To: design
Subject: six-wheeled rover with a robotic arm

University teams that enter planetary-rover contests keep asking us for a machine they can drive, break and mend. We'll build it to order, about two a year. It is a premium product: it must work on contest day, and cost comes second.

An operator out of sight drives it by video over the teams' 2.4 GHz and 900 MHz links. Antenna tips must stand at least 1.1 m above the ground.

**Limits**
- Contest rule: 50 kg at most, ready to drive.
- It travels assembled, arm stowed, in a crate 1.5 m long, 1.2 m wide and 1.4 m high inside.
- The teams' chargers suit a 22.2 V battery. One charge must last an hour's run.

**Driving, arm stowed**
- 1 m/s on the level, and slopes of 15°.
- Rocks 150 mm high under any one wheel, with all six wheels still on the ground.
- 200 mm clear under the body.

**Arm work, standing on level ground**
- Handle 5 kg in any direction, out to 1.1 m from the arm's base axis.
- Pick things up from the ground, up to 80 mm across.
- Bring back 5 litres of samples in a container that comes off the rover.

**Safety**
- One red button on the outside cuts all motor power. The rover must then hold on its slope, and the arm must keep its position and its load.

**Surroundings**
- Desert dust, sharp stones, strong sun and 40 °C air.
- Two students must be able to change a failed wheel drive in the field with hand tools.

We are a small sheet-metal and machining shop. At this volume I'll pay for one set of dedicated tooling at most, and there is no assembly line: two people build each rover.

# The design

**What the ground and the load ask for**

The mass budget is 48.6 kg, but my tally of the parts comes nearer 54.0 kg. I therefore size everything for 59.3 kg, which is the payload and 0.3 kg more: 582 N, or 97 N a wheel. The hard case is one wheel carrying a whole side, 291 N.

A 15° slope needs 582 × sin 15° × 0.15 m / 6 = 3.8 N·m at each wheel. Turning is harder, as shown below.

**Six wheels that stay down**

Independent sprung arms are the simple choice. But a spring soft enough to sag 150 mm under 97 N still doubles its wheel's load on a 150 mm rock. I choose rockers and bogies, which share the load by levers and need no springs or motors.

With 400 mm between bogie axles, a 150 mm rock tilts the bogie by asin(150/400) = 22°. Under the middle wheel, the rocker tilts 7° the other way, which makes 29° between them; the stops allow 35°. Under the rear wheel, 600 mm behind the bogie pin, the same rock tilts the rocker 14.5° from the ground. The two sides share that tilt, so it is about 7° from the body, against stops at 20°.

The bogies go in front, so the first wheel's 150 mm climb lifts the pin only 75 mm. This has a price. The rover tips about those pins, 50 mm ahead of the arm's axis. Turned round, its single front axles would lie 150 mm ahead and allow more reach. I put driving first and set the battery and computer far aft.

A gear differential would take room inside the body. A bar across the deck does the same job: 100 mm levers at 20° move its ends 34 mm, at a radius of 294 mm, so it swings under 7°.

**Legs without play**

The legs are 40 × 40 × 2 mm tube in 6061-T6. From the rear axle to the edge of the rocker's plates is 266 mm along the ground, so 291 N bends the tube with 77 N·m / 3,670 mm³ = 21 MPa, before twist.

The joints matter more. M6 bolts 24 mm apart, in 6.6 mm holes in both tube and plate, could let the wheel shift 4 × 0.3 / 24 × 361 = 18 mm either way once friction slips. Each leg bolt therefore lies in an 8 mm steel sleeve, in holes reamed in one pass through the tube and the plates, tongue or bracket that it joins. The sleeve is 1 mm shorter than the stack, so the bolt still clamps.

The tyre's middle is 134.5 mm outside the rocker's outer bearing, and the two 6005 bearings are 35 mm apart. Under the weight alone they carry about 1.4 and 1.1 kN. An 8 mm backing plate and two 12 mm tie bars take that moment across the body.

**Turning by skidding**

Steering would add at least four drives to a rover already over its mass limit, so the wheels don't steer. Scrubbing sideways can ask for 97 N × 0.8 × 0.15 m = 11.6 N·m a wheel. The 52 mm gear motors, geared 38 to 1, give 8 N·m rated and 22 N·m peak, so turns must be short. How long the enclosed motors bear that in 40 °C air has to be worked out, and the controllers set to stop sooner. A ratio of 43 would give 9 N·m, but only 0.93 m/s at the 18 V of a nearly empty battery.

Each motor sits inside its wheel. The drum runs on two 60 mm bore bearings, with the tyre's middle only 3 mm from midway between them, so they take most of the wheel's load off the gearbox. The acetal drum grows about 0.23 mm more than the steel bearings over 30 °C, which undoes the 0.08 mm press. An O-ring at each bearing stops it creeping.

Air tyres would puncture. The one dedicated tool goes to a moulded polyurethane tyre, 300 mm across, whose open cells are the rover's springs.

**An arm with its weight near the shoulder**

Links of 530 and 500 mm and a 220 mm hand put the gripping point 1,230 mm from the shoulder. There 5 kg asks for 60 N·m, and the arm itself adds roughly 45 N·m, an estimate. The shoulder gives 110 N·m rated and 155 N·m peak. That leaves 5 N·m of the rating on a guess, so the arm's share must be worked out from its parts' weights.

One belt on the 60-tooth drum would pull 155 / 0.0764 = 2,030 N at peak, over its 1,400 N working pull. Two belts from a double-ended motor share it at 1,015 N each.

The elbow's motor lies in the upper link, its pinion 200 mm back from the elbow. That saves the shoulder at least 1.32 kg × 9.81 × 0.2 = 2.6 N·m, as the motor's body points back toward the shoulder. Its belt has carbon cords: 105 N·m peak pulls 2,060 N, against 2,700 N allowed. Jack screws tension the belts, and clamped slides hold the setting.

The base turns on a hollow strain wave unit with its own bearing, rated 40 N·m. Four 4 mm leads pass through its 16 mm tube, and stops near ±170° limit their twist.

Wrist pitch needs 9.8 N·m for the payload plus a little for the hand; it and forearm roll are rated 13 N·m. Hand roll gives 5 N·m.

**Fingers that hold without power**

An M6 screw drives a bronze nut that rocks both finger links. At 1,050 N on the nut, each finger presses 525 × 9.9 / 61.5 = 85 N when nearly shut, before friction. With rubber at 0.6, two pads hold 101 N against a 49 N load. The screw locks itself.

**What a small shop can make**

Most plates and the body's panels are laser-cut aluminium, folded where needed. Axles, hubs and housings are turned; in the wheel drum and the pivot housing, both bearing seats are cut in one chucking. Covers, rims, large pulleys and fingers are sintered PA12, which needs no tool and takes ribs and odd shapes freely. Seats that matter are bored or reamed afterwards. Motors, bearings, belts, cameras and antennas are bought.

**Power, leads and the red button**

Controllers sit near most of their motors, so supply and bus leads cross most joints instead of phase wires. The leads of the hand's two motors do cross the wrist. Leads cross each bogie pivot in a tied loop.

The button opens a 100 A contactor and the enable line of every brushless controller. Spring brakes then close on the wheels and the first four arm axes. A wheel brake holds 0.3 × 38 = 11.4 N·m. Wrist pitch has a self-locking worm.

**Building and mending**

Floor, rear wall, bow and sides are riveted first, then the pivot housings, nose and electronics go in. Rockers are bolted up on the bench from marked sets and fixed while the bay is open. Then come bogies, wheels, deck, differential, lid and mast. The arm is built outward from its base, with leads threaded at each joint.

To change a front or rear drive, unscrew the controller cover and ease it aside on the leads that pass through its end (at the front, cut the tie that holds them to it first), unplug the motor, pull the cable bush out of the bracket and off the lead, and undo four M4 screws. End on, the motor's plug needs a hole of 14.3 mm and would not pass the 8 mm bore of a closed bush. The bracket's hole is therefore 15 mm wide, and the bush has a 6 mm opening at its side for the lead, so the whole plug comes out with the drive. A spare leg tube is not a field part: it must be reamed to its set.

**Check against the brief**

- Mass, 50 kg: missed. The tally is about 54.0 kg, and 4.0 kg, plus what the bogie locks and the hand's brake add, must come out before it can compete, first from the wheels and drive brackets, where 100 g each saves 0.6 kg; what they can spare has to be worked out.
- Crate, 1,500 × 1,200 × 1,400 mm: met, at about 1,280 mm long with the mast's cable loop, 1,000 mm wide and 1,255 mm high.
- Antenna tips, 1,100 mm: met for both links, at 1,255 mm. Missed by the lid's separate 868 MHz whip, at about 610 mm; neither link uses it, so it must come off. The video link is to be tested. Since the rover turns, and a 2.4 GHz panel would cover only one sector, both antennas are all-round rods; at 5 dBi instead of a panel's 12, the range in free air is less than half.
- Battery, 22.2 V: met. One hour: to be tested. At a guessed 250 W, 80% of its 444 Wh lasts 1.4 hours.
- Speed, 1 m/s: met at 22.2 V, where 498°/s on a 300 mm tyre is 1.30 m/s. Near the end of a charge, 18 V gives 1.30 × 18 / 22.2 = about 1.06 m/s, to be timed on a low battery, as the tyres' give takes part of the margin.
- Slope, 15°: met on torque, 3.8 N·m a wheel against 8 rated; grip on loose soil is to be tested.
- Rocks, 150 mm: met on suspension travel, with 29° of the bogies' 35° and 7° of the rockers' 20°; climbing them is to be tested.
- Clearance, 200 mm: met, 248 mm at the sample case. Beside the wheels the drive brackets hang to about 108 mm.
- 5 kg at 1.1 m in any direction: missed. Reach is 1,230 mm, but within 90° of ahead the controller must stop 5 kg at an estimated 800 mm, to keep 20 N on every wheel. Slopes and driving cut this further, and the base's stops leave about 20° behind that the arm can't turn to face. Up to 2.5 kg may go to full reach on the level. Each bogie needs a remotely worked lock for arm work, to move the tipping line 200 mm forward to the front axles. It must stay shut without power, or the red button could tip the rover; its torque, its mass and the reach it gives have to be worked out. The base's stop must yield 10° each way; how it is guided, and whether the leads bear the added twist, have to be worked out. The mast still bars the arm's way behind on the right; whether the hand can reach round it with 5 kg has to be worked out.
- Ground pick-up: met. With the upper link 12° up and the hand vertical, fingertips touch down 710 mm from the base axis.
- Grip width, 80 mm: met, 100 mm.
- Samples, 5 litres: met, about 6 litres. The case is open-topped and comes off with two hex keys.
- Stop button: power cut met. Holding the slope is met, at 11.4 N·m a wheel against 3.8. The arm's brakes hold 0.5 × 200 × 60 / 18 = 333 N·m at the shoulder and 222 N·m at the elbow, against about 105 N·m and less. Forearm roll's 0.1 N·m brake needs a motor geared at least 40 to 1 to hold the payload's 9.8 N·m, and a little more for the hand's own weight; that ratio has still to be specified. Holding the arm is missed at one axis: hand roll has no brake, so an off-centre load may turn it. Its motor needs a spring brake that holds 5 N·m at the hand, and the wrist controller an output for it; whether the longer motor still swings clear of the pitch motor and the wrist tray has to be checked.
- Dust, sharp stones, sun and heat: to be tested. Wheels have lip seals on their inner sides only, and the body is closed but not sealed. How hot the battery gets under the black lid has to be worked out.
- Field change of a drive: to be tested. Hand tools reach every screw, and the motor's plug passes the bracket on its lead, but the middle wheels' leads run to the front boxes, which must then be opened too.
- Cost: not costed.

**Still open**

The model below has none of these changes yet.

- Release waits for: mass, bogie locks, base stop, hand brake, whip antenna, reach past the mast, shoulder torque, forearm roll's ratio, and the heat of wheel motors and battery.

design.py (build123d, millimetres) builds the pieces and their assembly, and ends with product, the parts list, where each made piece names the folder of its shop programs. Its other words: bodies: what moves as one, the first standing still; joins: how the copies of a body hold; joints: a tree, each at 0 in the pose drawn; stops: copies that meet at the end of a range; loops: pins that close a linkage; couples: gears, screws, belts and cables; rolls: how it runs on the floor; cables: drawn only; order: each copy with the way it comes from, and how far; show: about six seconds of the product at work; along: threaded on before the wire is fixed; yearly: how many are made in a year; spec: the ratings, loads, sizes and flows of such a product; drives: what moves each axis; tools: tool points with their payload; tolerances: datums, sizes and fits that matter, by piece. Part 1 of 7:

FILE: design.py
"""Six-wheeled rocker-bogie rover with a six-axis arm. x is forward, y to the rover's left; the origin lies under the rocker pivot."""
import math
from collections import defaultdict
from contextlib import contextmanager
from functools import cache

from build123d import *
from build123d.topology import SkipClean


# Wheels; heights run outward from the tyre's inner face
TYRE_D, TYRE_W, TYRE_SHOULDER_D, TYRE_SKIN = 300, 115, 283, 1.6
CELLS, CELL_WALL, CELL_RADII = 32, 1.1, (104.5, 110, 119, 125, 135, 140)
RIBS, RIB_H, RIB_W, RIB_WAVE = 48, 3, 2.4, 4
RIM_D, RIM_WALL, RIM_KEYS = 205, 2, 4
SPOKES, SPOKE_R, STAR_T, INNER_STAR_Z, OUTER_STAR_Z, LUG_L = 6, 89, 4, 26, 104, 14
HUB_PCD, DRUM_PCD, DRUM_D = 50, 106, 86
WHEEL_BEARINGS_Z, SLEEVE_FOOT, SLEEVE_END, HUB_END = (27, 72), 5, 86, 126
CREEP_GROOVE_D, CREEP_GROOVE_W, CREEP_RINGS_Z = 80.3, 2.1, [z + 5 for z in WHEEL_BEARINGS_Z]
SLEEVE_SCREWS = [(x, y) for x in (-28, 28) for y in (-16, 16)]
WHEEL_MOTOR_PCD, WHEEL_MOTOR_BACK, WHEEL_BRAKE_D, WHEEL_BRAKE_L = 42, 9, 28, 18
SLEEVE_JOURNAL, SLEEVE_WAIST, DRUM_WAIST = 59.98, 56, 80
WHEEL_Y, AXLE_Z, REAR_X, AXLE_PITCH = 370, TYRE_D / 2, -350, 400

# Suspension
PIVOT_Z, BOGIE_X, BOGIE_Z, ARM_Y = 375, 250, 195, 328
TUBE, TUBE_WALL, PLATE_T, LEVER_T = 40, 2, 3, 5
REAR_SLOPE, FRONT_SLOPE, BOGIE_SLOPE = 37, 31, 17
REAR_TUBE_L, FRONT_TUBE_L, BOGIE_TUBE_L, TUBE_START = 350, 232, 125, 35
FRONT_TUBE_AT = (42, 5)  # its upper end, from the rocker pivot
TUBE_BOLTS, DOWEL_SLEEVE_D, SLEEVE_SHORT = (12, 36), 8, 1  # from a tube's end; each bolt lies in a dowel sleeve, which takes the shear in reamed holes and is shorter than what the bolt clamps
BRACKET_W, BRACKET_H, BRACKET_WALL, BRACKET_SPAN = 70, 50, 3, (-36, 90)
GUARD_L, GUARD_PITCH, FRONT_GUARD_S, REAR_GUARD_S = 124, 112, 122, 215
BRACKET_CABLE_S, BRACKET_CABLE_D, BRACKET_DRIVER_S, TUBE_DRIVER_S = 15, 15, 62, 124  # the motor's whole plug passes the hole
FILLER_BAR, BOX_SCREWS_S, BOX_SCREW_N = 12, (37, 82), 16
BOX_END_S, BOX_LUG_TURN, BOX_LUG_N, BOX_TIE_AT, ROCKER_TIE_S = 152, 60, 35.5, (159, 13), 208  # the leads across a bogie's pivot are tied at both ends of their loop
ROCKER_SWING, ROCKER_STOP_D, ROCKER_STOP_R, BOGIE_SWING, BOGIE_STOP_D, BOGIE_STOP_R, TONGUE_NECK = 20, 12, 44, 35, 10, 35, 18
BACKING_T, TIE_BAR_D, TIE_BARS = 8, 12, [(-41, z) for z in (-30, 30)]  # from the rocker pivot
CORNER_SCREWS_Z = (-18, 20)  # from the rocker pivot
AXLE_PCD, HOUSING_PCD, BOGIE_RING_PCD = 41, 66, 52
BAR_X, BAR_Z, BAR_W, BAR_H, BAR_WALL, ROD_Y = -90, 475, 35, 25, 2.5, 294
BEAM_W, BEAM_H, BEAM_BOLTS = 60, 30, [(-12, y) for y in (-13, 13)]
SPINE_T, SPINE_DROP, SPINE_TONGUE, DECK_WEB_H = 6, 6, 16, 38

# Body
TAIL_X, BOW_X, CHIN_X, BELLY_Z, CHIN_Z, DECK_Z, BODY_Y = -490, 45, -90, 256, 335, 426, 289
TRUSS_T, LINER_T, PAN_T, LID_T, BOW_T, FLANGE_H = 3, 1, 1.5, 1.2, 2, 20
DECK_X, LID_X, RAIL_SPAN = -150, -130, (-466, -154)
FLOOR_RIVETS = [(x, BELLY_Z + 11) for x in range(-450, -129, 80)]
TAIL_RIVETS = [(TAIL_X + 11, z) for z in (290, 340, 390)]
DECK_RIVETS = [(x, DECK_Z - 11) for x in (-130, -65)]
RAIL_RIVETS = [(x, DECK_Z - 11) for x in (-450, -362, -336, -170)]
CHIN_RIVETS = (30, 110)  # up the slope
SEAM_Y, TAIL_SEAM_X, CHIN_SEAM_X, BOW_SEAM_X = (-240, -80, 80, 240), TAIL_X + 12, -102, 31
RAIL_NUTS_X, RAIL_NUT_Y = (-435, -322, -195), BODY_Y - 12
TAIL_NUTS, DECK_NUTS = [(TAIL_X + 13, y) for y in (-100, 100)], [(-138, y) for y in (-100, 100)]
PLUGS = [(x, y) for y in (-256, 256) for x in (-275, -190)]
KEY_SOCKET, CHARGE_SOCKET, ARM_CABLE_Z = (-20, -215), (6, -85), 346
STOP_BUTTON, COAX_SOCKETS, NETWORK_SOCKET, USB_SOCKET, WHIP_AT = (-402, -250), [(-474, -252), (-445, -252)], (-345, -215), (-345, -180), (-478, -276)
KEY_D, CHARGE_D, NETWORK_D, USB_D = 13, 17, 20, 16  # the four sockets differ in size and kind, so that no plug fits another's
GNSS_AT, GNSS_Z = (-240, 220), 560
BATTERY_AT, BATTERY_SIZE, STRAP_PITCH, STRAP_FOOT, FOAM_T, FOAM_GAP = (-393, 0), (150, 200, 62), 90, 117, 3, 2  # it and the computer lie far aft, against the arm's weight
FLOOR_UNITS = {"computer": (-410, 195), "switch": (-215, 170), "radio": (-405, -175), "contactor": (-235, -45), "fuse": (-235, 40), "branch": (-200, 50)}
POWER_BOARD_AT, MAIN_BOARD_AT, STANDOFF_H = (-210, -165), (-155, 20), 8
POWER_BOARD, CONTROL_BOARD, BOARD_T, BOARD_EDGE = (150, 120), (40, 56), 1.6, 4
POWER_BOARD_PROPS, FUSE_Y, SIGNAL_Y = [(-33, -5), (33, -5), (14, 56), (0, -56)], 34, -17  # screws beside the terminals and sockets; the rows of fuses and of CAN sockets
POWER_PORTS = {"drive in": (0, 52), "ground": (0, -5), "coil supply": (-57, -52), "stop": (-45, -52), "key": (-34, -52), "coil": (-23, -52), "computer": (12, -52), "radio": (24, -52), "switch": (36, -52), "controller": (53, -52),
               "wheels 1": (-44, 12), "wheels 2": (-22, 12), "arm": (0, 12), "wheels 3": (22, 12), "wheels 4": (44, 12)}  # sockets on the power board
CONTROL_PORTS = {"supply": (0, -23), "computer": (0, 23), "bus": (15.5, -3)}
UNIT_PITCH, DRIVER_PITCH = 40, 40  # between the two screws of a boxed unit, and of a motor controller
DRIVER_SOCKETS, SOCKET_TOP, PLUG_H = {"Motor": (30, 8, 12), "Supply": (32, 10, 0), "Signal": (26, 8, -12)}, 13, 9  # on a motor controller: length, width and place across it
NOSE_Y, NOSE_X, NOSE_Z, ARM_PLATE_T, NOSE_T, NOSE_BAR_T = 95, 298, 422, 6, 4, 10
NOSE_TOP_X, NOSE_BOLTS_Z, NOSE_SCREW_Y = (80, 150, 220, 280), (348, 366, 384, 402), NOSE_Y - 15
NOSE_PAN_SCREWS = [(112, 327), (280, 385)]
CASE_X, CASE_Y, CASE_Z, CASE_RODS_Z, CASE_ROD_Y = (175, 415), (-248, -100), (250, 430), (418, 346), -260
CASE_LUGS_X, CASE_ROD_D, CASE_BLOCK_SCREWS, CASE_EAR_AT, CASE_EAR_T = (192, 398), 12, [(-260, z) for z in (368, 396)], (291, -88), 7
CASE_FRONT_T, CASE_FRONT_SCREWS = 2, [(y, z) for y in (-226, -122) for z in (270, 482)]
CASE_PLATE_AT, CASE_PLATE_SCREWS = (295, 382), (88, 36)
MAST_AT, MAST_D, MAST_Z, MAST_CLAMPS_Z, MAST_CLAMP_Y = (-522, -282), 30, (262, 1060), (280, 400), (-266, -246)
MAST_PLATE_T, MAST_BOLT_Z, ANTENNAS_AT, ANTENNA_TOP, BALL_X, SHELF_Z = 5, 1040, [(0, -48), (-8, 48)], 1255, 62, 964

# Arm
BASE_X, TURRET_Z, TURRET_T, SHOULDER_Z, UPPER_L, FORE_L, HAND_L = 200, 441, 6, 572, 530, 500, 220
BASE_TURN, UPPER_RISE, FORE_RISE, GRIP_ANGLE = 5, 125, -17.5, 16
REDUCER_PCD, REDUCER_OUT_PCD, REDUCER_IN_PCD, STATOR_Z = 84, 46, 27.5, -49  # hollow strain wave unit, size 20
TURRET_PILOT, BASE_STOP_R, BASE_STOP_D, BASE_STOP_L = 31, 71, 12, 13  # the stops meet just past 170 degrees
BASE_BRAKE_D, BASE_BRAKE_L, BASE_BRAKE_PCD, BRAKE_PLATE_T, BRAKE_DISC_T, BRAKE_GAP, BRAKE_HUB_L = 72, 14, 65, 2, 2, 0.2, 7
ENCODER_BORE, ENCODER_D, ENCODER_T = 18, 24, 1.5  # the ring sits on a spigot, and a 25 mm bearing passes over it
CHEEK_Y, CHEEK_T, CHEEK_SCREWS_X, SKIRT_SCREWS = 75, 8, (-40, 0, 40), [(x, y) for x in (-52, 62) for y in (-64, 64)]
COVER_SCREWS, TURRET_DRIVER_AT = [(-72, -112), (58, -112), (24, -26)], (5, -92)
RING_PCD, RING_H, STUB_PCD, STUB_T, STUB_PILOT_D, STUB_PILOT_L = 47, 9, 36, 3, 20, 2  # bearing rings and stub axles of J2, J3 and J5
GEARBOX, GEARBOX_GRIP, GEARBOX_BOLTS = 56, 49, [(x, y) for x in (-21, 21) for y in (-15, 15)]
SHIM_T, BELT_TAKE_UP, SLIDE_T, SLIDE_SCREWS = 1, 2, 6, [(s, y) for s in (316, 370) for y in (-47, 47)]  # what sets the belts' tension
JACK_S, JACK_BAR, JACK_L, JACK_PITCH, JACK_DROP = 391, 10, 48, 32, 4
TURRET_REAR, SHOULDER_SLIDE_T, SHOULDER_TAKE_UP, SHOULDER_CLAMP_PITCH, SHOULDER_JACK_X = -95, 4, 4, (48, 56), -44  # the jack is measured from the pinions
ARM_SHAFT_D, ARM_SHAFT_END, PINION_BOSS_D, PINION_PLATE_SCREWS = 17, 61, 32, [(s, n) for s in (-43, -30) for n in (-27, 10)]  # from the elbow's pinion
SHOULDER_BELT, ELBOW_BELT, WRIST_BELT = (8, 60, 18, 70), (8, 40, 18, 80), (5, 44, 16, 70)  # HTD pitch; teeth of pulley, pinion and belt
HTD_LINE = {8: 0.686, 5: 0.572}  # ISO 13050: from the pitch line to the pulley's tips
HTD_GROOVE, HTD_TOOTH = {8: (3.5, 2.7, 0.9), 5: (2.15, 1.65, 0.5)}, {8: (3.38, 2.55, 0.76), 5: (2.08, 1.49, 0.43)}  # depth, radius, radius at the mouth
BELT_Y, BELT_W, WRIST_BELT_Y, WRIST_BELT_W = 44, 20, -59, 20
LINK_Y, LINK_TOP, LINK_RING_D, LINK_BORE, DRUM_SCREW_R, DRUM_SCREWS = 59, 62, 154, 105, 65, 10
UNDER_AT, UNDER_SLOPE, UNDER_L, CHANNEL_T, CHANNEL_H = (80, -52), 6, 305, 2, 18
TOP_RIVETS, UNDER_RIVETS, REST_S, LAST_RIVET_N = (100, 180, 280, 385), (25, 110, 190, 255), 212, 35  # all lie clear of the elbow's belt
LINK_COVER_SCREWS, HUMP_SCREWS, HUMP_DRIVER_S = [(350, 41), (350, 0)], [(s, y) for s in (250, 356) for y in (-46, 46)], 306
ELBOW_Y, ELBOW_S, ELBOW_N, BULKHEAD_T = 27, (-45, 95), (-35, 30), 10
BULKHEAD_SCREWS_N, PULLEY_BOLT_R, PULLEY_BOLT_ANGLES, TRAY_SCREWS = (-21, 21), 32, (18, 45, 135, 162), [(s, -28) for s in (50, 80)]
ROLL_BOX_SCREWS, CAP_SCREWS_Y = [(s * y, n) for y, n in ((21, -29), (24, 26.5)) for s in (-1, 1)], (-12.5, 12.5)
ROLL_GEARS, HAND_GEARS = (1, 60, 24), (1.5, 39, 17)  # module, teeth of wheel and pinion
STALK_AT, STALK_L, STALK_ANGLES, MAST_STALK_L = (95, 74), 106, (66, 59), 44
FOREARM_D, FOREARM_S, FOREARM_BOLTS_S = 30, (99, 298), (118, 265)
FORK_Y, ROOT_SCREWS, WRIST_TRAY_SCREWS = 42, [(s, n) for s in (283, 295) for n in (-15, 15)], [(s, -25) for s in (350, 426)]
ROOT_DOWELS, WEB_S, WEB_T, WEB_SCREWS = [(289, n) for n in (-18, 18)], (350, 416), 6, [(s, 26) for s in (357, 384, 411)]
WORM_SCREWS, WORM_SCREW_SINK, WRIST_COVER_SCREWS = [(x, y) for x in (-30, 10) for y in (-14, 14)], 2.5, [(354, 17), (452, 0)]
YOKE_SCREWS, YOKE_BACK, YOKE_H, YOKE_T = [(x, s * n) for x, n in ((-12, 17.5), (-24, 7)) for s in (-1, 1)], -29, 32.5, 6  # from the wrist's pinion
LUG_S, LUG_LENGTH, LUG_PITCH, PITCH_SHAFT_L, PITCH_KEY_L = 360, 24, 16, 40, 20
WEB_TIE_AT, WEB_TIE_W, CAP_TIE_Z = (412, 6), 10, 48  # where the hand's leads are tied
BLOCK_X, BLOCK_Y, BLOCK_Z, WRIST_PLATE_T = 26, 27, (-37, 22), 4
BLOCK_SCREWS = [(x, y) for x in (-20.5, 20.5) for y in (-21.5, 21.5)]
SHELF_SCREWS, HAND_CAMERA_AT = [(66, y) for y in (-20, 20)], (80, -54)
TOOL_SCREWS = [(x, y) for x in (-10.5, 10.5) for y in (-18, 18)]
PALM_Y, PALM_SCREWS = 12, [(-25, -73.5), (25, -73.5), (0, -107)]
KNUCKLE, INNER_PIVOT, GRIP_LINK_L, PAD_REACH, PAD_RIBS = (19, -89), (-7, -29), 62, 27, 9
PIVOT_D, HUB_D, HUB_SHANK_D, HUB_FLANGE_T, HUB_PLAY = 6, 17, 9, 1.4, 0.1  # the gripper links turn on hardened sleeves, at the knuckles in bronze hubs
CRANK_R, CRANK_ANGLE, GRIP_OPEN, NUT_H, NUT_OVERTRAVEL = 11.5, 142, 69, 14, 1

CLEAR = {2: 2.4, 3: 3.4, 4: 4.5, 5: 5.5, 6: 6.6, 8: 9}  # ISO 273 medium
COARSE = {2: 0.4, 3: 0.5, 4: 0.7, 5: 0.8, 6: 1, 8: 1.25}
PILOT, SMALL_PILOT, RIVET_HOLE, CLINCH_HOLE, STANDOFF_HOLE, DOWEL_HOLE = 2.8, 2.3, 4.1, 5.4, 4.2, 2.97  # the pilots are for tapping screws 3.5 and 2.9
PRESS, SMALL_PRESS, PLASTIC_PRESS, LEAD_IN = 0.02, 0.01, 0.08, 0.5  # of a bearing in its seat; a miniature one takes less
CUT = Mode.SUBTRACT
ALU, SHEET_ALU, HARD_ALU, NYLON = "aluminium 6061-T6", "aluminium 5052-H32", "aluminium 7075-T6", "PA12"
BRIGHT, BLACK_ALU, BLACK, BLUE, GREY, WHITE = "aluminium", "#222225 aluminium", "#1c1c1e plastic", "#2f4fb8 plastic", "#8a8d93 plastic", "white plastic"


# ---------------------------------------------------------------- features

def polar(r, angle, about=(0, 0)):
    return about[0] + r * math.cos(math.radians(angle)), about[1] + r * math.sin(math.radians(angle))


def circle_of(d, count, start=0):
    return [polar(d / 2, start + 360 * k / count) for k in range(count)]


def along(origin, angle, s, n=0):
    """The point s along a line that leaves origin at an angle, and n to its left."""
    return polar(n, angle + 90, polar(s, angle, origin))


def corners(length, width, about=(0, 0)):
    return [(about[0] + i * length / 2, about[1] + j * width / 2) for i in (-1, 1) for j in (-1, 1)]


def pair(pitch, about=(0, 0), angle=0):
    return [polar(k * pitch / 2, angle, about) for k in (-1, 1)]


def outline(points, r=0):
    """A face from its corners, (u, v) or (u, v, radius); r rounds the others."""
    ends = []
    for before, here, after in zip([points[-1], *points], points, [*points[1:], points[0]]):
        p, radius = Vector(*here[:2]), here[2] if len(here) > 2 else r
        a, b = (Vector(*before[:2]) - p).normalized(), (Vector(*after[:2]) - p).normalized()
        half = math.radians(a.get_angle(b)) / 2
        reach = radius / math.tan(half)
        ends.append((p + a * reach, p + (a + b).normalized() * radius * (1 / math.sin(half) - 1), p + b * reach) if radius else (p,))
    edges = []
    for here, after in zip(ends, [*ends[1:], ends[0]]):
        if len(here) == 3:
            edges.append(Edge.make_three_point_arc(*here))
        if (after[0] - here[-1]).length > 1e-6:
            edges.append(Edge.make_line(here[-1], after[0]))
    face = Face(Wire(edges))
    return face if face.normal_at().Z > 0 else -face


def rect(u0, u1, v0, v1, r=0):
    return outline([(u0, v0), (u1, v0), (u1, v1), (u0, v1)], r)


def disc(d, at=(0, 0)):
    return Face(Wire.make_circle(d / 2, Plane((*at, 0))))


def slot(a, b, d):
    angle, length = math.degrees(math.atan2(b[1] - a[1], b[0] - a[0])), math.dist(a, b)
    return outline([along(a, angle, s, n) for s, n in ((-d / 2, -d / 2), (length + d / 2, -d / 2), (length + d / 2, d / 2), (-d / 2, d / 2))], d / 2)


def lattice(u0, u1, v0, v1, bar, r=1.5):
    """The four windows that leave a cross of bars in a rectangle."""
    u, v, slope = (u0 + u1) / 2, (v0 + v1) / 2, math.atan2(v1 - v0, u1 - u0)
    du, dv = bar / 2 / math.sin(slope), bar / 2 / math.cos(slope)
    return [outline(p, r) for p in ([(u0, v0 + dv), (u - du, v), (u0, v1 - dv)], [(u1, v0 + dv), (u + du, v), (u1, v1 - dv)],
                                    [(u0 + du, v0), (u, v - dv), (u1 - du, v0)], [(u0 + du, v1), (u, v + dv), (u1 - du, v1)])]


def plane(axis, at):
    """Sketch planes: across x they hold (y, z), across y (x, z), across z (x, y)."""
    return {"x": Plane.YZ.offset(at), "y": Plane.XZ.offset(-at), "z": Plane.XY.offset(at)}[axis]


def pad(faces, a, b, axis="z", mode=Mode.ADD, at=Location()):
    """Extrudes a face, or several, from a to b along an axis."""
    a, b = sorted((a, b))
    way = (at * Pos(*(float(axis == k) for k in "xyz"))).position - at.position
    extrude([at * (plane(axis, a) * f) for f in (faces if isinstance(faces, list) else [faces])], b - a, dir=way, mode=mode)


def pocket(faces, a, b, axis="z", at=Location()):
    pad(faces, a, b, axis, CUT, at)


def bosses(d, spots, a, b, axis="z", at=Location()):
    pad([disc(d, p) for p in spots], a, b, axis, at=at)


def holes(d, spots, a, b, axis="z", at=Location()):
    pocket([disc(d, p) for p in spots], a, b, axis, at)


def turned(profile, mode=Mode.ADD, at=Location()):
    """Revolves corners (diameter, z) or (diameter, z, radius) about z."""
    face = Plane.XZ * outline([(p[0] / 2, *p[1:]) for p in profile])
    add(at * Solid.revolve(face, 360, Axis.Z), mode=mode)


def lead_in(d, z, way=1):
    """The chamfer at the mouth of a bore about z, which opens up or down."""
    turned([(0, z), (d + 2 * LEAD_IN, z), (d, z - way * LEAD_IN), (0, z - way * LEAD_IN)], CUT)


def taper(low, a, high, b, axis="z", mode=Mode.ADD):
    loft([plane(axis, a) * low, plane(axis, b) * high], ruled=True, mode=mode)


def flange(start, end, out, up, t, height=FLANGE_H):
    """A square bend of inner radius t with its leg. start to end is the sheet's edge on the outer face; out leads on from the sheet."""
    section = outline([(0, 0), (2 * t, 0, 2 * t), (2 * t, height), (t, height), (t, t, t), (0, t)])
    run = Vector(end) - Vector(start)
    extrude(Plane(start, x_dir=out, z_dir=Vector(out).cross(Vector(up))) * section, run.length, dir=run.normalized())


def strip(path, t):
    """The section of a folded strip that lies to the left of its path, with an inner radius of t."""
    ways = [math.atan2(b[1] - a[1], b[0] - a[0]) for a, b in zip(path, path[1:])]
    near, far = [], []
    for p, a, b in zip(path, [ways[0], *ways], [*ways, ways[-1]]):
        turn = (b - a + math.pi) % (2 * math.pi) - math.pi
        radii = (0, 0) if abs(turn) < 1e-9 else (2 * t, t) if turn > 0 else (t, 2 * t)
        near.append((*p, radii[0]))
        far.append((*polar(t / math.cos(turn / 2), math.degrees(a + turn / 2) + 90, p), radii[1]))
    return outline(near + far[::-1])


def gear_face(module, teeth, backlash=0.1):
    """Involute teeth of 20 degrees, the first on +x."""
    pitch = module * teeth / 2
    base, root, tip = pitch * math.cos(math.radians(20)), pitch - 1.25 * module, pitch + module
    involute = lambda r: math.tan(math.acos(base / r)) - math.acos(base / r) if r > base else 0
    half = lambda r: math.degrees((math.pi * module / 2 - backlash) / (2 * pitch) + involute(pitch) - involute(r))
    edges = []
    for k in range(teeth):
        a, b = 360 * k / teeth, 360 * (k + 1) / teeth
        rise, fall = [[polar(r, a + s * half(r)) for r in (root, pitch, tip)] for s in (-1, 1)]
        edges += [Edge.make_three_point_arc(*rise), Edge.make_line(rise[2], fall[2]), Edge.make_three_point_arc(*fall[::-1]), Edge.make_line(fall[0], polar(root, b - half(root)))]
    return Face(Wire(edges))


def pitch_radius(pitch, teeth):
    return pitch * teeth / (2 * math.pi)


def pulley_teeth(pitch, teeth, a, b):
    """An HTD pulley's toothed body along z, with a groove on +x. Each groove flares into the tips."""
    tip, (depth, r, mouth) = pitch_radius(pitch, teeth) - HTD_LINE[pitch], HTD_GROOVE[pitch]
    inner, outer = tip - depth + r, tip - mouth  # where the centres of the two radii lie
    half = math.degrees(math.acos((inner ** 2 + outer ** 2 - (r + mouth) ** 2) / (2 * inner * outer)))
    centre = Vector(*polar(outer, half))
    flank, crest = centre + (Vector(inner, 0) - centre).normalized() * mouth, Vector(*polar(tip, half))
    lip = [flank, centre + ((flank + crest) / 2 - centre).normalized() * mouth, crest]
    other = [Vector(q.X, -q.Y) for q in lip[::-1]]
    arcs = [other, [other[2], Vector(tip - depth, 0), flank], lip, [crest, Vector(*polar(tip, 180 / teeth)), Vector(*polar(tip, 360 / teeth - half))]]
    pad(Face(Wire([Edge.make_three_point_arc(*(q.rotate(Axis.Z, 360 * k / teeth) for q in arc)) for k in range(teeth) for arc in arcs])), a, b)


def belt_centres(belt):
    pitch, big, small, teeth = belt
    r1, r2, c = pitch_radius(pitch, big), pitch_radius(pitch, small), pitch * teeth / 2
    for _ in range(40):
        a = math.asin((r1 - r2) / c)
        c -= (2 * c * math.cos(a) + r1 * (math.pi + 2 * a) + r2 * (math.pi - 2 * a) - pitch * teeth) / 2
    return c


def belt_run(belt, groove):
    """The pulley is at the origin with a groove at this angle, the pinion on +x. Gives the slant and length of a run, where on it a tooth lies, and the angle of a groove of the pinion."""
    r1, r2, c = pitch_radius(*belt[:2]), pitch_radius(belt[0], belt[2]), belt_centres(belt)
    slant = math.asin((r1 - r2) / c)
    run, first = c * math.cos(slant), (math.pi / 2 - slant - math.radians(groove)) * r1 % belt[0]
    return slant, run, first, math.degrees(math.pi / 2 - slant - (first - run) / r2)


def belt_loop(belt, groove, width):
    pitch, big, small, teeth = belt
    r1, r2, c = pitch_radius(pitch, big), pitch_radius(pitch, small), belt_centres(belt)
    slant, run, first, _ = belt_run(belt, groove)
    top, wrap = 90 - math.degrees(slant), r2 * (math.pi - 2 * slant)

    def spot(s, h):
        s %= pitch * teeth
        if s < run:
            return along(polar(r1 + h, top), top - 90, s)
        if s < run + wrap:
            return polar(r2 + h, top - math.degrees((s - run) / r2), (c, 0))
        if s < 2 * run + wrap:
            return along(polar(r2 + h, -top, (c, 0)), -top - 90, s - run - wrap)
        return polar(r1 + h, -top - math.degrees((s - 2 * run - wrap) / r1))

    (high, r, root), land, back = HTD_TOOTH[pitch], HTD_LINE[pitch] - 0.05, 0.22 * pitch
    foot = math.sqrt((r + root) ** 2 - (high - r - root) ** 2)
    fillet_arc = [polar(root, angle, (foot, root)) for angle in (-90, -135, -180 - math.degrees(math.atan2(high - r - root, foot)))]
    tooth = [*((-u, h) for u, h in fillet_arc), (0, high), *fillet_arc[::-1]]
    ends = [[spot(first + k * pitch + u, -land - h) for u, h in tooth] for k in range(teeth)]
    inner = [edge for q, after in zip(ends, [*ends[1:], ends[0]]) for edge in (*(Edge.make_three_point_arc(*q[i:i + 3]) for i in (0, 2, 4)), Edge.make_line(q[6], after[0]))]
    a, b = polar(r1 + back, top), polar(r2 + back, top, (c, 0))
    outer = Wire([Edge.make_line(a, b), Edge.make_three_point_arc(b, (c + r2 + back, 0), (b[0], -b[1])),
                  Edge.make_line((b[0], -b[1]), (a[0], -a[1])), Edge.make_three_point_arc((a[0], -a[1]), (-r1 - back, 0), a)])
    with BuildPart() as p:
        pad(Face(outer), -width / 2, width / 2)
        pocket(Face(Wire(inner)), -width / 2, width / 2)
    return p.part


# Places that follow from the sizes
CENTRE = [(0, 0)]
CHIN_SLOPE = math.degrees(math.atan2(CHIN_Z - BELLY_Z - PAN_T, BOW_X - CHIN_X))
CHIN = Pos(CHIN_X, 0, BELLY_Z + PAN_T) * Rot(0, -CHIN_SLOPE, 0)
CHIN_SIDE_RIVETS = [along((CHIN_X, BELLY_Z + PAN_T), CHIN_SLOPE, s, 12) for s in CHIN_RIVETS]
SIDE_RIVETS = FLOOR_RIVETS + TAIL_RIVETS + DECK_RIVETS + RAIL_RIVETS + CHIN_SIDE_RIVETS
LID_SCREWS = [(x, s * RAIL_NUT_Y) for x in RAIL_NUTS_X for s in (-1, 1)] + TAIL_NUTS + DECK_NUTS
REAR_AXLE, BOGIE_PIVOT = (REAR_X, AXLE_Z - PIVOT_Z), (BOGIE_X, BOGIE_Z - PIVOT_Z)  # from the rocker pivot
REAR_BOLTS = [along(REAR_AXLE, REAR_SLOPE, TUBE_START + REAR_TUBE_L - s) for s in TUBE_BOLTS]
FRONT_BOLTS = [along(FRONT_TUBE_AT, -FRONT_SLOPE, s) for s in TUBE_BOLTS]
TONGUE_BOLTS = [along(FRONT_TUBE_AT, -FRONT_SLOPE, FRONT_TUBE_L - s) for s in TUBE_BOLTS]
MID_AXLE = (-AXLE_PITCH / 2, AXLE_Z - BOGIE_Z)  # from the bogie pivot
BOGIE_BOLTS = [(i * x, z) for i in (-1, 1) for x, z in [along(MID_AXLE, BOGIE_SLOPE, TUBE_START + BOGIE_TUBE_L - s) for s in TUBE_BOLTS]]
BOGIE_STOPS = [polar(BOGIE_STOP_R, 90 + i * (BOGIE_SWING + math.degrees(math.asin((TONGUE_NECK + BOGIE_STOP_D / 2) / BOGIE_STOP_R)))) for i in (-1, 1)]
SPINE_TOP = DECK_Z - PAN_T - SPINE_DROP
BRACKET_BOLTS = [(TUBE_START + s, 0) for s in TUBE_BOLTS]
STRAP_SCREWS = corners(STRAP_PITCH, 2 * STRAP_FOOT, BATTERY_AT)
POWER_BOARD_HOLES, CONTROL_BOARD_HOLES = [corners(length - 2 * BOARD_EDGE, width - 2 * BOARD_EDGE) + more for (length, width), more in ((POWER_BOARD, POWER_BOARD_PROPS), (CONTROL_BOARD, []))]
STANDOFFS = [(x + u, y + v) for (x, y), where in ((POWER_BOARD_AT, POWER_BOARD_HOLES), (MAIN_BOARD_AT, CONTROL_BOARD_HOLES)) for u, v in where]
TURRET_TOP = TURRET_Z + TURRET_T - SHOULDER_Z  # from the shoulder axis, like all the turret's heights
SHOULDER_PINION_Z, ELBOW_PINION_N = TURRET_TOP + SHOULDER_SLIDE_T + GEARBOX / 2, LINK_TOP - CHANNEL_T - SLIDE_T - GEARBOX / 2
SHOULDER_PINION = (-math.sqrt(belt_centres(SHOULDER_BELT) ** 2 - SHOULDER_PINION_Z ** 2), SHOULDER_PINION_Z)
ELBOW_PINION = (UPPER_L - math.sqrt(belt_centres(ELBOW_BELT) ** 2 - ELBOW_PINION_N ** 2), ELBOW_PINION_N)
WRIST_PINION = (FORE_L - belt_centres(WRIST_BELT), 0)
SHOULDER_BELT_WAY = math.degrees(math.atan2(SHOULDER_PINION[1], SHOULDER_PINION[0]))
ELBOW_BELT_WAY = math.degrees(math.atan2(ELBOW_PINION_N, ELBOW_PINION[0] - UPPER_L))
SHOULDER_GROOVE, ELBOW_GROOVE, WRIST_GROOVE = UPPER_RISE - SHOULDER_BELT_WAY, FORE_RISE - UPPER_RISE - ELBOW_BELT_WAY, -FORE_RISE - 180
UNDER = Pos(UNDER_AT[0], 0, UNDER_AT[1]) * Rot(0, -UNDER_SLOPE, 0)
TOP_HOLES, UNDER_HOLES = [(s, LINK_TOP - 11) for s in TOP_RIVETS[:-1]] + [(TOP_RIVETS[-1], LAST_RIVET_N)], [(s, 11) for s in UNDER_RIVETS]
LINK_HOLES = TOP_HOLES + [along(UNDER_AT, UNDER_SLOPE, *at) for at in UNDER_HOLES]
DRUM_HOLES = circle_of(2 * DRUM_SCREW_R, DRUM_SCREWS)
RING_SCREWS, STUB_SCREWS, PULLEY_BOLTS = circle_of(RING_PCD, 4, 45), circle_of(STUB_PCD, 4, 45), [polar(PULLEY_BOLT_R, s * a) for a in PULLEY_BOLT_ANGLES for s in (-1, 1)]
BULKHEAD_SCREWS = [(s, n) for s in (ELBOW_S[0] + BULKHEAD_T / 2, ELBOW_S[1] - BULKHEAD_T / 2) for n in BULKHEAD_SCREWS_N]
ROLL_CENTRES, HAND_CENTRES = [m * (big + small) / 2 for m, big, small in (ROLL_GEARS, HAND_GEARS)]
GRIP_SHUT = math.degrees(math.asin((PAD_REACH - KNUCKLE[0]) / GRIP_LINK_L))
nut_z = lambda angle: polar(CRANK_R, CRANK_ANGLE + angle, KNUCKLE)[1]

PIECES, MAKERS = {}, {}


def listed(name, entry):
    def register(function):
        piece = cache(function)
        piece.title, PIECES[name], MAKERS[name] = name, entry, piece
        return piece
    return register


def made(name, material, finish, **more):
    return listed(name, {"folder": name.lower().replace(" ", "_"), "material": material, "finish": finish, **more})


def bought(name, sold_as, material, finish, grams, **more):
    return listed(name, {"bought": sold_as, "material": material, "finish": finish, "grams": grams, **more})


def tapped(d, spots, a, b, axis="z", male=False):
    at = lambda p, h: {"x": [h, *p], "y": [p[0], h, p[1]], "z": [*p, h]}[axis]
    return [{"male": male, "d": d, "pitch": COARSE[d], "from": at(p, a), "to": at(p, b)} for p in spots]


def fine(d, a, b, male=True):
    """The fine thread of a socket's barrel or of its nut."""
    return [{"male": male, "d": d, "pitch": 1, "from": [0, 0, a], "to": [0, 0, b]}]


# ---------------------------------------------------------------- standard parts
# A screw that ends in tapped metal gets medium thread locker; the others have lock nuts or cut their own thread.

SCREW_HEADS = {"ISO7380": {3: (5.7, 1.65, 2), 4: (7.6, 2.2, 2.5), 5: (9.5, 2.75, 3), 6: (10.5, 3.3, 4), 8: (14, 4.4, 5)},
               "ISO4762": {2: (3.8, 2, 1.5), 3: (5.5, 3, 2.5), 4: (7, 4, 3), 5: (8.5, 5, 4), 6: (10, 6, 5), 8: (13, 8, 6)}}
NUTS = {"ISO10511": {4: (7, 5), 5: (8, 6.2), 6: (10, 7), 8: (13, 9.2)}, "ISO4035": {4: (7, 2.2), 6: (10, 3.2), 8: (13, 4)}}
BEARINGS = {"3006": (6, 17, 9, 9.4, 10), "608": (8, 22, 7, 12.5, 12), "688": (8, 16, 5, 10.6, 4), "6803": (17, 26, 5, 19.9, 8),
            "6004": (20, 42, 12, 27, 69), "6005": (25, 47, 12, 32, 80), "6805": (25, 37, 7, 29, 22), "6806": (30, 42, 7, 34, 26), "6812": (60, 78, 10, 66, 104)}
hexagon = lambda across: outline(circle_of(across / math.cos(math.pi / 6), 6))


@cache
def screw(d, length, standard="ISO7380"):
    head, high, key = SCREW_HEADS[standard][d]
    crown = [(head, 0.15 * high), (0.84 * head, 0.62 * high), (0.45 * head, high)] if standard == "ISO7380" else [(head, high)]

    @listed(f"{'Button' if standard == 'ISO7380' else 'Cap'} screw M{d}x{length}", {"bought": f"{standard} M{d}x{length}", "finish": "stainless steel"})
    def make():
        with BuildPart() as p:
            turned([(0, -length), (d, -length), (d, 0), (head, 0), *crown, (0, high)])
            pocket(hexagon(key), 0.4 * high, high)
        return p.part
    return make


def cap_screw(d, length):
    return screw(d, length, "ISO4762")


@cache
def tapping_screw(length, d=3.5):
    head, high = {2.9: (5.5, 2.4), 3.5: (6.6, 2.9)}[d]

    @listed(f"Tapping screw {d}x{length}", {"bought": f"TAPPING {d}x{length}", "finish": "stainless steel"})
    def make():
        with BuildPart() as p:
            turned([(0, -length), (0.2 * d, -length), (d, 0.8 * d - length), (d, 0), (head, 0), (head, 0.55 * high), (0.68 * head, high), (0, high)])
            pocket(outline([polar(d / 2 if k % 2 else d / 6, 45 * k) for k in range(8)]), high / 2, high)
        return p.part
    return make


@cache
def insert(d, length):
    @listed(f"Insert M{d}x{length}", {"bought": f"INSERT M{d}x{length}"})
    def make():
        with BuildPart() as p:
            turned([(d, -length), (d + 1, -length), (d + 1, 0), (d, 0)])
        return p.part
    return make


@cache
def set_screw(d, length):
    @listed(f"Set screw M{d}x{length}", {"bought": f"ISO4026 M{d}x{length}"})
    def make():
        with BuildPart() as p:
            turned([(0, -length), (0.6 * d, -length), (d, 0.2 * d - length), (d, 0), (0, 0)])
            pocket(hexagon(d / 2), -length / 3, 0)
        return p.part
    return make


@cache
def nut(d, standard="ISO10511"):
    across, high = NUTS[standard][d]

    @listed(f"{'Lock' if standard == 'ISO10511' else 'Thin'} nut M{d}", {"bought": f"{standard} M{d}", "finish": "stainless steel"})
    def make():
        with BuildPart() as p:
            pad(hexagon(across), 0, high * (0.75 if standard == "ISO10511" else 1))
            bosses(0.9 * across, CENTRE, 0, high)
            holes(d, CENTRE, 0, high)
        return p.part
    return make


@cache
def ring(name, sold_as, bore, outside, width, material="stainless steel", finish="stainless steel", density=7.9):
    @bought(name, sold_as, material, finish, round(density * math.pi / 4000 * (outside ** 2 - bore ** 2) * width, 1))
    def make():
        with BuildPart() as p:
            turned([(bore, 0), (outside, 0), (outside, width), (bore, width)])
        return p.part
    return make


@cache
def rivet(grip):
    @listed(f"Rivet 4x{grip:g}", {"bought": f"RIVET 4x{grip:g}", "material": "aluminium", "finish": BRIGHT})
    def make():
        with BuildPart() as p:
            turned([(0, 2.4), (3, 2.2), (5.8, 1.3), (7, 0), (4, 0), (4, -grip), (7, -grip), (5.8, -grip - 1.3), (3, -grip - 2.2), (0, -grip - 2.4)])
        return p.part
    return make


@cache
def dowel(d, length):
    @bought(f"Dowel {d}x{length}", f"hardened dowel pin {d} m6 x {length}, steel, ISO 8734", "hardened steel", "bright steel", round(7.85 * math.pi / 4000 * d ** 2 * length, 1))
    def make():
        with BuildPart() as p:
            bosses(d, CENTRE, 0, length)
        return p.part
    return make


@cache
def bearing_ring(code, inner):
    bore, outside, width, split, grams = BEARINGS[code]
    kind = {"3006": "double-row angular contact ball bearing 30/6", "6806": "sealed ball bearing 6806", "6812": "sealed ball bearing 6812"}.get(code)
    sold = {"bought": f"BEARING {code}"} if not kind else {
        "bought": f"{kind}-2RS, {bore} x {outside} x {width}", "material": "bearing steel", "finish": "steel", "grams": round(grams * (0.35 if inner else 0.65))}

    @listed(f"Bearing {code} {'inner' if inner else 'outer'} ring", sold)
    def make():
        track = lambda d: [(d, 0.3 * width), (d + 1.2, 0.4 * width), (d + 1.2, 0.6 * width), (d, 0.7 * width)]  # where the balls run
        seal = outside - 0.35 * (outside - split)
        with BuildPart() as p:
            if inner:
                turned([(bore, width - 0.3), (bore, 0.3), (bore + 0.6, 0), (split, 0), *track(split), (split, width), (bore + 0.6, width)])
            else:
                turned([(outside, width - 0.3), (outside, 0.3), (outside - 0.6, 0), (seal, 0), (seal, 0.3), (split + 0.2, 0.3), *track(split + 0.2),
                        (split + 0.2, width - 0.3), (seal, width - 0.3), (seal, width), (outside - 0.6, width)])
        return p.part
    return make


CIRCLIPS = {25: (1.2, 23.9, 1.3, 4.4, 3, 2, 3.5, 3.6, 1.9), 30: (1.5, 28.6, 1.6, 5, 3.5, 2, 4, 4.2, 3.2), 60: (2, 57, 2.15, 7.4, 5.8, 2.5, 5, 6.3, 13)}  # DIN 471: thickness, groove, slot, lug, back, hole, lug's width, gap, grams


@cache
def circlip(d):
    t, groove, slot_w, lug, back, hole, wide, gap, grams = CIRCLIPS[d]

    @bought(f"Circlip {d}", f"shaft circlip DIN 471 {d} x {t:g}, groove {groove:g} x {slot_w:g}", "spring steel", "blackened spring steel", grams)
    def make():
        r, across = groove / 2, (gap + wide) / 2
        with BuildPart() as p:
            with BuildSketch() as flat:
                add([disc(groove + 1.6 * back, (0, 0.2 * back)), *(rect(x - wide / 2, x + wide / 2, -1.6 * r - lug, -0.6 * r) for x in (-across, across))])
                Circle(r + lug, mode=Mode.INTERSECT)
                add([disc(groove), rect(-gap / 2, gap / 2, -r - 2 * lug, 0)], mode=CUT)
                fillet(flat.vertices(), 0.15 * back)
            extrude(amount=t)
            holes(hole, pair(2 * across, (0, -math.sqrt((r + lug - hole) ** 2 - across ** 2))), 0, t)
        return p.part
    return make


@cache
def grommet(hole, t):
    bore, outside, grams = {12: (8, 16, 0.9), 16: (12, 20, 1.2), 20: (15, 25, 2)}[hole]

    @bought(f"Grommet {hole}x{t:g}", f"rubber grommet for a {hole} mm hole, {hole} x {bore}, {t:g} mm panel", "rubber", "black rubber", grams, flexible=True)
    def make():
        with BuildPart() as p:
            turned([(bore, 2, 0.4), (outside, 2, 0.8), (outside, 0), (hole, 0), (hole, -t), (outside, -t), (outside, -t - 2, 0.8), (bore, -t - 2, 0.4)])
        return p.part
    return make


def cable_tie(name, length, around):
    """A tie that is drawn closed round a face, with its head at the face's lowest point."""
    @bought(name, f"cable tie 2.5 x {length}, nylon, 80 N", "PA6", "black plastic", length / 400, flexible=True)
    def make():
        inside, box = around.outer_wire(), around.bounding_box()
        with BuildPart() as p:
            pad(Face(inside.offset_2d(1), [inside]), -1.25, 1.25)
            pad(rect(box.center().X - 2, box.center().X + 2, box.min.Y - 3.5, box.min.Y - 0.5, 0.5), -2.2, 2.2)
        return p.part
    return make


@listed("Clinch nut M4", {"bought": "CLINCH M4"})
def make_clinch_nut():
    with BuildPart() as p:
        turned([(4, -0.9), (CLINCH_HOLE, -0.9), (CLINCH_HOLE, 0), (7.9, 0), (7.9, 2), (4, 2)])
    return p.part


@listed("Standoff M3x8", {"bought": "STANDOFF M3x8"})
def make_standoff():
    with BuildPart() as p:
        turned([(3, 0), (STANDOFF_HOLE, 0), (STANDOFF_HOLE, STANDOFF_H), (3, STANDOFF_H)])
    return p.part


# ---------------------------------------------------------------- wheels

def crown(rise, edge=0):
    """The tread's arched body, grown by rise."""
    shoulder, top = TYRE_SHOULDER_D / 2 + rise, TYRE_D / 2 - RIB_H + rise
    arc = Edge.make_three_point_arc((shoulder, 0, 0), (top, 0, TYRE_W / 2), (shoulder, 0, TYRE_W))
    rest = Wire.make_polygon([(shoulder, 0, TYRE_W), (edge, 0, TYRE_W), (edge, 0, 0), (shoulder, 0, 0)], close=False)
    return Solid.revolve(Face(Wire([arc, *rest.edges()])), 360, Axis.Z)


def cell(points):
    """A cell between the middle lines of its walls."""
    return Face(outline(points).outer_wire().offset_2d(-CELL_WALL / 2, Kind.INTERSECTION))


@made("Tyre", "rubber", "#2b2928 rubber")  # the grade is a cast polyurethane elastomer of 55 Shore D
def make_tyre():
    """The cells are the rover's springs; they give about 5 mm under its weight."""
    r0, r1, r2, r3, r4, r5 = CELL_RADII
    h, seat = 180 / CELLS, RIM_D / 2 + 0.06
    column = [[(r0, 0), (r1, h), (r2, h), (r3, 0), (r2, -h), (r1, -h)], [(r2, h), (r3, 2 * h), (r4, 2 * h), (r5, h), (r4, 0), (r3, 0)],
              [(r0 + 0.3, 0), (r0 + 0.3, 2 * h), (r1, h)], [(r4, 0), (r5, h), (TYRE_D / 2, h), (TYRE_D / 2, -h), (r5, -h)]]
    wave = [(RIB_WAVE * math.sin(2 * math.pi * k / 6), TYRE_W * k / 6) for k in range(7)]
    flanks = [Edge.make_spline([(y + s * RIB_W / 2, z, 0) for y, z in wave]) for s in (-1, 1)]
    rib_plan = Face(Wire([*flanks, *(Edge.make_line(flanks[0] @ k, flanks[1] @ k) for k in (0, 1))]))
    with BuildPart() as rib:
        pad(rib_plan, r4, TYRE_D, "x")
        add(crown(RIB_H), mode=Mode.INTERSECT)
        add(crown(-TYRE_SKIN / 2), mode=CUT)
    with BuildPart() as cells:
        pad([cell([polar(*q) for q in points]) for points in column], 0, TYRE_W)
        add(crown(-TYRE_SKIN), mode=Mode.INTERSECT)
    with BuildPart() as sector:  # two columns of cells and three ribs
        add(crown(0, seat))
        pad(outline([(0, 0), polar(TYRE_D, 0), polar(TYRE_D, 4 * h)]), 0, TYRE_W, mode=Mode.INTERSECT)
        add([Rot(0, 0, 2 * h * k) * cells.part for k in range(3)], mode=CUT)
        add([Rot(0, 0, 360 * (k + 0.5) / RIBS) * rib.part for k in range(3)])
    with BuildPart() as keyed:  # one cell is solid round a keyway
        add(sector.part)
        pad(outline([polar(*q) for q in column[2]]), 0, TYRE_W)
        pocket(Rot(0, 0, h) * rect(seat - 1, seat + 2.2, -2.3, 2.3), 0, TYRE_W)
    first, *others = [Rot(0, 0, 4 * h * k) * (sector if k % (CELLS // 2 // RIM_KEYS) else keyed).solid() for k in range(CELLS // 2)]
    with SkipClean():
        return first.fuse(*others, glue=True, tol=1e-4)


@made("Rim", NYLON, BLUE)
def make_rim():
    bore, lugs = RIM_D - 2 * RIM_WALL, (INNER_STAR_Z + STAR_T, OUTER_STAR_Z - LUG_L)
    lug = outline([polar(bore / 2 + 1, -12), polar(bore / 2 + 1, 0), polar(bore / 2 + 1, 12), (SPOKE_R - 6, 7, 3), (SPOKE_R - 6, -7, 3)])
    with BuildPart() as p:  # the tyre stops on the lip at the inner edge
        turned([(bore - 5, -1.5), (RIM_D + 4, -1.5), (RIM_D + 4, 0), (RIM_D, 0), (RIM_D, TYRE_W - 1), (RIM_D - 1, TYRE_W), (bore - 5, TYRE_W), (bore - 5, TYRE_W - 3), (bore, TYRE_W - 6), (bore, 6), (bore - 5, 3)])
        for z in lugs:
            pad([Rot(0, 0, 360 * k / SPOKES) * lug for k in range(SPOKES)], z, z + LUG_L)
            holes(PILOT, circle_of(2 * SPOKE_R, SPOKES), z, z + LUG_L)
        pad([Rot(0, 0, 180 / CELLS + 360 * k / RIM_KEYS) * rect(RIM_D / 2 - 1, RIM_D / 2 + 2, -2, 2) for k in range(RIM_KEYS)], 2, TYRE_W - 2)  # keys
    return p.part


def star(root_r, root_w):
    spoke = [(root_r, -root_w / 2, 6), (SPOKE_R + 6, -5.5, 5), (SPOKE_R + 6, 5.5, 5), (root_r, root_w / 2, 6)]
    return outline([(*along((0, 0), 360 * k / SPOKES, s, n), r) for k in range(SPOKES) for s, n, r in spoke])

@made("Outer star", ALU, "#a89f94 aluminium")
def make_outer_star():
    with BuildPart() as p:
        pad(star(32, 21), 0, STAR_T)
        holes(36.2, CENTRE, 0, STAR_T)
        holes(CLEAR[5], circle_of(HUB_PCD, SPOKES), 0, STAR_T)
        holes(3.8, circle_of(2 * SPOKE_R, SPOKES), 0, STAR_T)
    return p.part


@made("Inner star", ALU, "#a89f94 aluminium")
def make_inner_star():
    with BuildPart() as p:
        pad(star(56, 20), 0, STAR_T)
        bosses(120, CENTRE, 0, STAR_T)
        holes(DRUM_D + 0.3, CENTRE, 0, STAR_T)
        holes(4, circle_of(DRUM_PCD, SPOKES), 0, STAR_T)
        holes(3.8, circle_of(2 * SPOKE_R, SPOKES), 0, STAR_T)
    return p.part


@made("Wheel drum", "acetal (POM)", BLUE)
def make_wheel_drum():
    (a, b), seat = WHEEL_BEARINGS_Z, 78 - PLASTIC_PRESS
    with BuildPart() as p:  # seats for a 65 x 80 seal and two 6812 bearings
        turned([(81, 18), (119, 18), (120, 18.5), (120, INNER_STAR_Z), (DRUM_D, INNER_STAR_Z), (DRUM_D, a + 14), (DRUM_WAIST, a + 14), (DRUM_WAIST, b - 4), (DRUM_D, b - 4),
                (DRUM_D, OUTER_STAR_Z - 0.5), (DRUM_D - 1, OUTER_STAR_Z), (79, OUTER_STAR_Z),
                (seat, OUTER_STAR_Z - 0.5), (seat, b), (74, b), (74, a + 10), (seat, a + 10), (seat, 26 + LEAD_IN), (79, 26), (80, 26), (80, 18.5)])
        for z in CREEP_RINGS_Z:
            holes(CREEP_GROOVE_D, CENTRE, z - CREEP_GROOVE_W / 2, z + CREEP_GROOVE_W / 2)
        holes(CLEAR[4], circle_of(DRUM_PCD, SPOKES), 18, INNER_STAR_Z)
    return p.part


@listed("O-ring 78x1.5", {"bought": "ORING 78x1.5"})
def make_creep_ring():  # grips a wheel bearing when the sun has widened the drum
    with BuildPart() as p:
        Torus((78 + 1.5) / 2, 1.5 / 2)
    return p.part


@made("Motor sleeve", ALU, "#55575a aluminium")
def make_motor_sleeve():
    """Hard anodised, as the track of the lip seal; both bearings slide on."""
    (a, b), d = WHEEL_BEARINGS_Z, SLEEVE_JOURNAL
    with BuildPart() as p:  # the groove takes a DIN 471 circlip 60
        turned([(53.6, SLEEVE_FOOT), (75, SLEEVE_FOOT), (76, SLEEVE_FOOT + 0.5), (76, 13), (65, 13), (65, a - 0.8), (64, a), (d, a), (d, a + 11), (SLEEVE_WAIST, a + 13), (SLEEVE_WAIST, b - 1), (d, b - 1),
                (d, b + 10), (57, b + 10), (57, b + 12.1), (d, b + 12.1), (d, SLEEVE_END + 4), (58, SLEEVE_END + 5), (32, SLEEVE_END + 5), (32, SLEEVE_END), (52.6, SLEEVE_END), (52.6, SLEEVE_FOOT + 0.5)])
        holes(4, SLEEVE_SCREWS, SLEEVE_FOOT, 12)
        holes(CLEAR[4], circle_of(WHEEL_MOTOR_PCD, 4, 45), SLEEVE_END, SLEEVE_END + 5)
    return p.part


@made("Wheel hub", HARD_ALU, "#77736f aluminium")
def make_wheel_hub():
    top = OUTER_STAR_Z + STAR_T
    with BuildPart() as p:
        turned([(12, 94), (26, 94), (26, 98), (76.7, 98), (77.7, 98.5), (77.7, OUTER_STAR_Z), (36, OUTER_STAR_Z), (36, top + 1), (22, HUB_END), (12, HUB_END)])
        holes(5, circle_of(HUB_PCD, SPOKES), 98, OUTER_STAR_Z)
        pocket(rect(0, 7.8, -2, 2), 94, HUB_END)  # DIN 6885 keyway 4
    return p.part


WHEEL_MOTOR = "brushless planetary gear motor 52 mm, 24 V 100 W, 38 to 1, 90 rpm, 8 N m, peak 22, Hall sensors, spring-applied brake 0.3 N m with a 12 V coil"


@bought("Wheel motor", WHEEL_MOTOR, "steel", "black steel", 640, threads=tapped(4, circle_of(WHEEL_MOTOR_PCD, 4, 45), SLEEVE_END, SLEEVE_END - 8))
def make_wheel_motor():
    with BuildPart() as p:
        turned([(0, WHEEL_MOTOR_BACK), (48, WHEEL_MOTOR_BACK), (50, WHEEL_MOTOR_BACK + 2), (50, 44), (52, 44), (52, SLEEVE_END), (31.9, SLEEVE_END), (31.9, SLEEVE_END + 3), (15.1, SLEEVE_END + 3), (15.1, 70), (0, 70)])
        holes(4, circle_of(WHEEL_MOTOR_PCD, 4, 45), SLEEVE_END - 8, SLEEVE_END)
    return p.part


@bought("Wheel brake", WHEEL_MOTOR, "steel", "black steel", 60)
def make_wheel_brake():  # holds 11.4 N m at the wheel without power
    back = WHEEL_MOTOR_BACK - WHEEL_BRAKE_L
    with BuildPart() as p:
        turned([(0, back), (WHEEL_BRAKE_D - 2, back), (WHEEL_BRAKE_D, back + 1), (WHEEL_BRAKE_D, WHEEL_MOTOR_BACK), (0, WHEEL_MOTOR_BACK)])
    return p.part


@bought("Wheel motor shaft", WHEEL_MOTOR, "steel", "steel", 60, threads=tapped(5, CENTRE, HUB_END - 1, HUB_END - 14))
def make_wheel_motor_shaft():  # with its key
    with BuildPart() as p:
        turned([(0, 70.1), (15, 70.1), (15, 94), (11.98, 94), (11.98, HUB_END - 1), (5, HUB_END - 1), (5, HUB_END - 14), (0, HUB_END - 14)])
        pad(rect(4, 7.5, -1.99, 1.99), 97, 121)
    return p.part


@made("Drive bracket", ALU, BRIGHT)
def make_drive_bracket():
    a, b = SLEEVE_FOOT - BRACKET_W, SLEEVE_FOOT
    h, w = BRACKET_H / 2, BRACKET_WALL
    with BuildPart() as p:
        pad(rect(-h, h, a, b, 2), *BRACKET_SPAN, "x")
        pocket(rect(w - h, h - w, a + w, b - w), *BRACKET_SPAN, "x")
        holes(CLEAR[4], SLEEVE_SCREWS, b - w, b)
        holes(8.5, SLEEVE_SCREWS, a, a + w)  # the screws go in here
        holes(WHEEL_BRAKE_D + 2, CENTRE, b - w, b)
        holes(DOWEL_SLEEVE_D, BRACKET_BOLTS, a, b)
        holes(3, [(s, k * BOX_SCREW_N) for s in BOX_SCREWS_S for k in (-1, 1)], a, a + w)
        holes(BRACKET_CABLE_D, [(BRACKET_CABLE_S, ARM_Y - WHEEL_Y)], -h, h, "y")
        holes(3, pair(DRIVER_PITCH, (BRACKET_DRIVER_S, ARM_Y - WHEEL_Y)), -h, h, "y")
    return p.part


FILLER_T = WHEEL_Y + SLEEVE_FOOT - BRACKET_WALL - ARM_Y - TUBE / 2


@made("Bracket filler", ALU, BRIGHT)
def make_bracket_filler():
    """Lies between the leg and the bracket's outer wall, so that the bolts clamp both walls; it is faced to the gap as measured."""
    (a, _), (b, _) = BRACKET_BOLTS
    h, w = BRACKET_H / 2 - BRACKET_WALL - 0.2, FILLER_BAR / 2
    half = [(a - w, h, 2), (a + w, h, 2), (a + w, 4, 5.5), (b - w, 4, 5.5), (b - w, h, 2), (b + w, h, 2)]
    with BuildPart() as p:
        pad(outline(half + [(s, -n, r) for s, n, r in half[::-1]]), 0, FILLER_T)
        holes(DOWEL_SLEEVE_D + 0.2, BRACKET_BOLTS, 0, FILLER_T)
    return p.part


@made("Bracket cap", NYLON, "#b4b4b6 plastic")
def make_bracket_cap():
    a, b, h, x = SLEEVE_FOOT - BRACKET_W, SLEEVE_FOOT, BRACKET_H / 2, BRACKET_SPAN[0]
    with BuildPart() as p:
        taper(rect(2 - h, h - 2, a + 2, b - 2, 2), x - 3, rect(-h, h, a, b, 2), x, "x")
        pad(rect(3.1 - h, h - 3.1, a + 3.1, b - 3.1, 1), x, x + 3, "x")
        pocket(rect(5 - h, h - 5, a + 5, b - 5, 1), x - 1, x + 3, "x")
        pad([rect(n - 0.8, n + 0.8, a + 6, b - 6) for n in (-14, 14)] + [rect(5 - h, h - 5, z - 0.8, z + 0.8) for z in (a + 14, b - 22)], x - 3.8, x - 3, "x")  # ribs
    return p.part


@made("Cable bush", NYLON, BLACK)
def make_cable_bush():  # keeps the motor's cable off the bracket's edge, and comes off it through its open side
    d, low = BRACKET_CABLE_D + PLASTIC_PRESS, -BRACKET_WALL - 1.5
    with BuildPart() as p:
        turned([(8, 1.6, 0.8), (18, 1.6, 0.6), (18, 0), (d, 0), (d, low, 0.5), (8, low, 0.8)])
        pocket(rect(-10, 0, -3, 3), low, 1.6)
    return p.part


BOX_SCREWS, BOX_EAR_T = [(s, BOX_SCREW_N) for s in BOX_SCREWS_S], 2.5


def driver_box(inner, long):
    """Covers the motor controllers on a bracket; its ear is screwed to the bracket's inner side, at +z or -z, and clears the bolts' heads."""
    h, side = BRACKET_H / 2, TUBE / 2 + BRACKET_WALL
    step = BRACKET_SPAN[1] + 0.5
    if long:
        skin = [(3, h), (3, 66), (10, 74), (44, 74), (54, 52), (78, 52), (88, 58), (144, 58), (BOX_END_S, 48), (BOX_END_S, 23.5), (step, 23.5), (step, h)]
        room = [(5, 20), (5, 65), (11, 72), (42.7, 72), (52.7, 50), (78.5, 50), (88.5, 56), (143, 56), (BOX_END_S - 2, 47), (BOX_END_S - 2, 20)]
    else:
        skin, room = [(3, h), (3, 48), (10, 56), (82, 56), (step, 48), (step, h)], [(5, 20), (5, 47), (11, 54), (81, 54), (step - 2, 47), (step - 2, 20)]
    with BuildPart() as p:
        pad(outline(skin), -inner * side, inner * (side + 3))
        chamfer(p.edges().filter_by(Axis.Z, reverse=True).filter_by(lambda e: e.center().Y > 47), 1.5)
        pocket(outline(room), -inner * (side - 2.5), inner * (side - 0.5))
        pad(outline([(22, h), (33, -11, 4), (84, -11, 4), (step, h)]), inner * side, inner * (side + 3))
        pocket([slot((s, -12), (s, 0), 15) for s, _ in BRACKET_BOLTS], inner * side, inner * (side + 3))
        holes(CLEAR[3], BOX_SCREWS, inner * side, inner * (side + 3))
        holes(6.4, BOX_SCREWS, inner * (side + BOX_EAR_T), inner * (side + 3))
        if long:
            pocket(rect(BOX_LUG_N - 2.5, 43, -19, 19, 3), 145, 160, "x")
            lug = Pos(BOX_TIE_AT[0], 0, inner * BOX_TIE_AT[1]) * Rot(0, -inner * BOX_LUG_TURN, 0)
            pad(outline([(u, inner * v, r) for u, v, r in ((-17, 0, 0), (-14, -6, 0), (5, -6, 2), (5, 6, 2), (-7, 6, 0))]), BOX_LUG_N - 4, BOX_LUG_N, "y", at=lug)  # the leads are tied to it
        else:
            holes(18, [(41, 0)], 85, 100, "x")
    return p.part
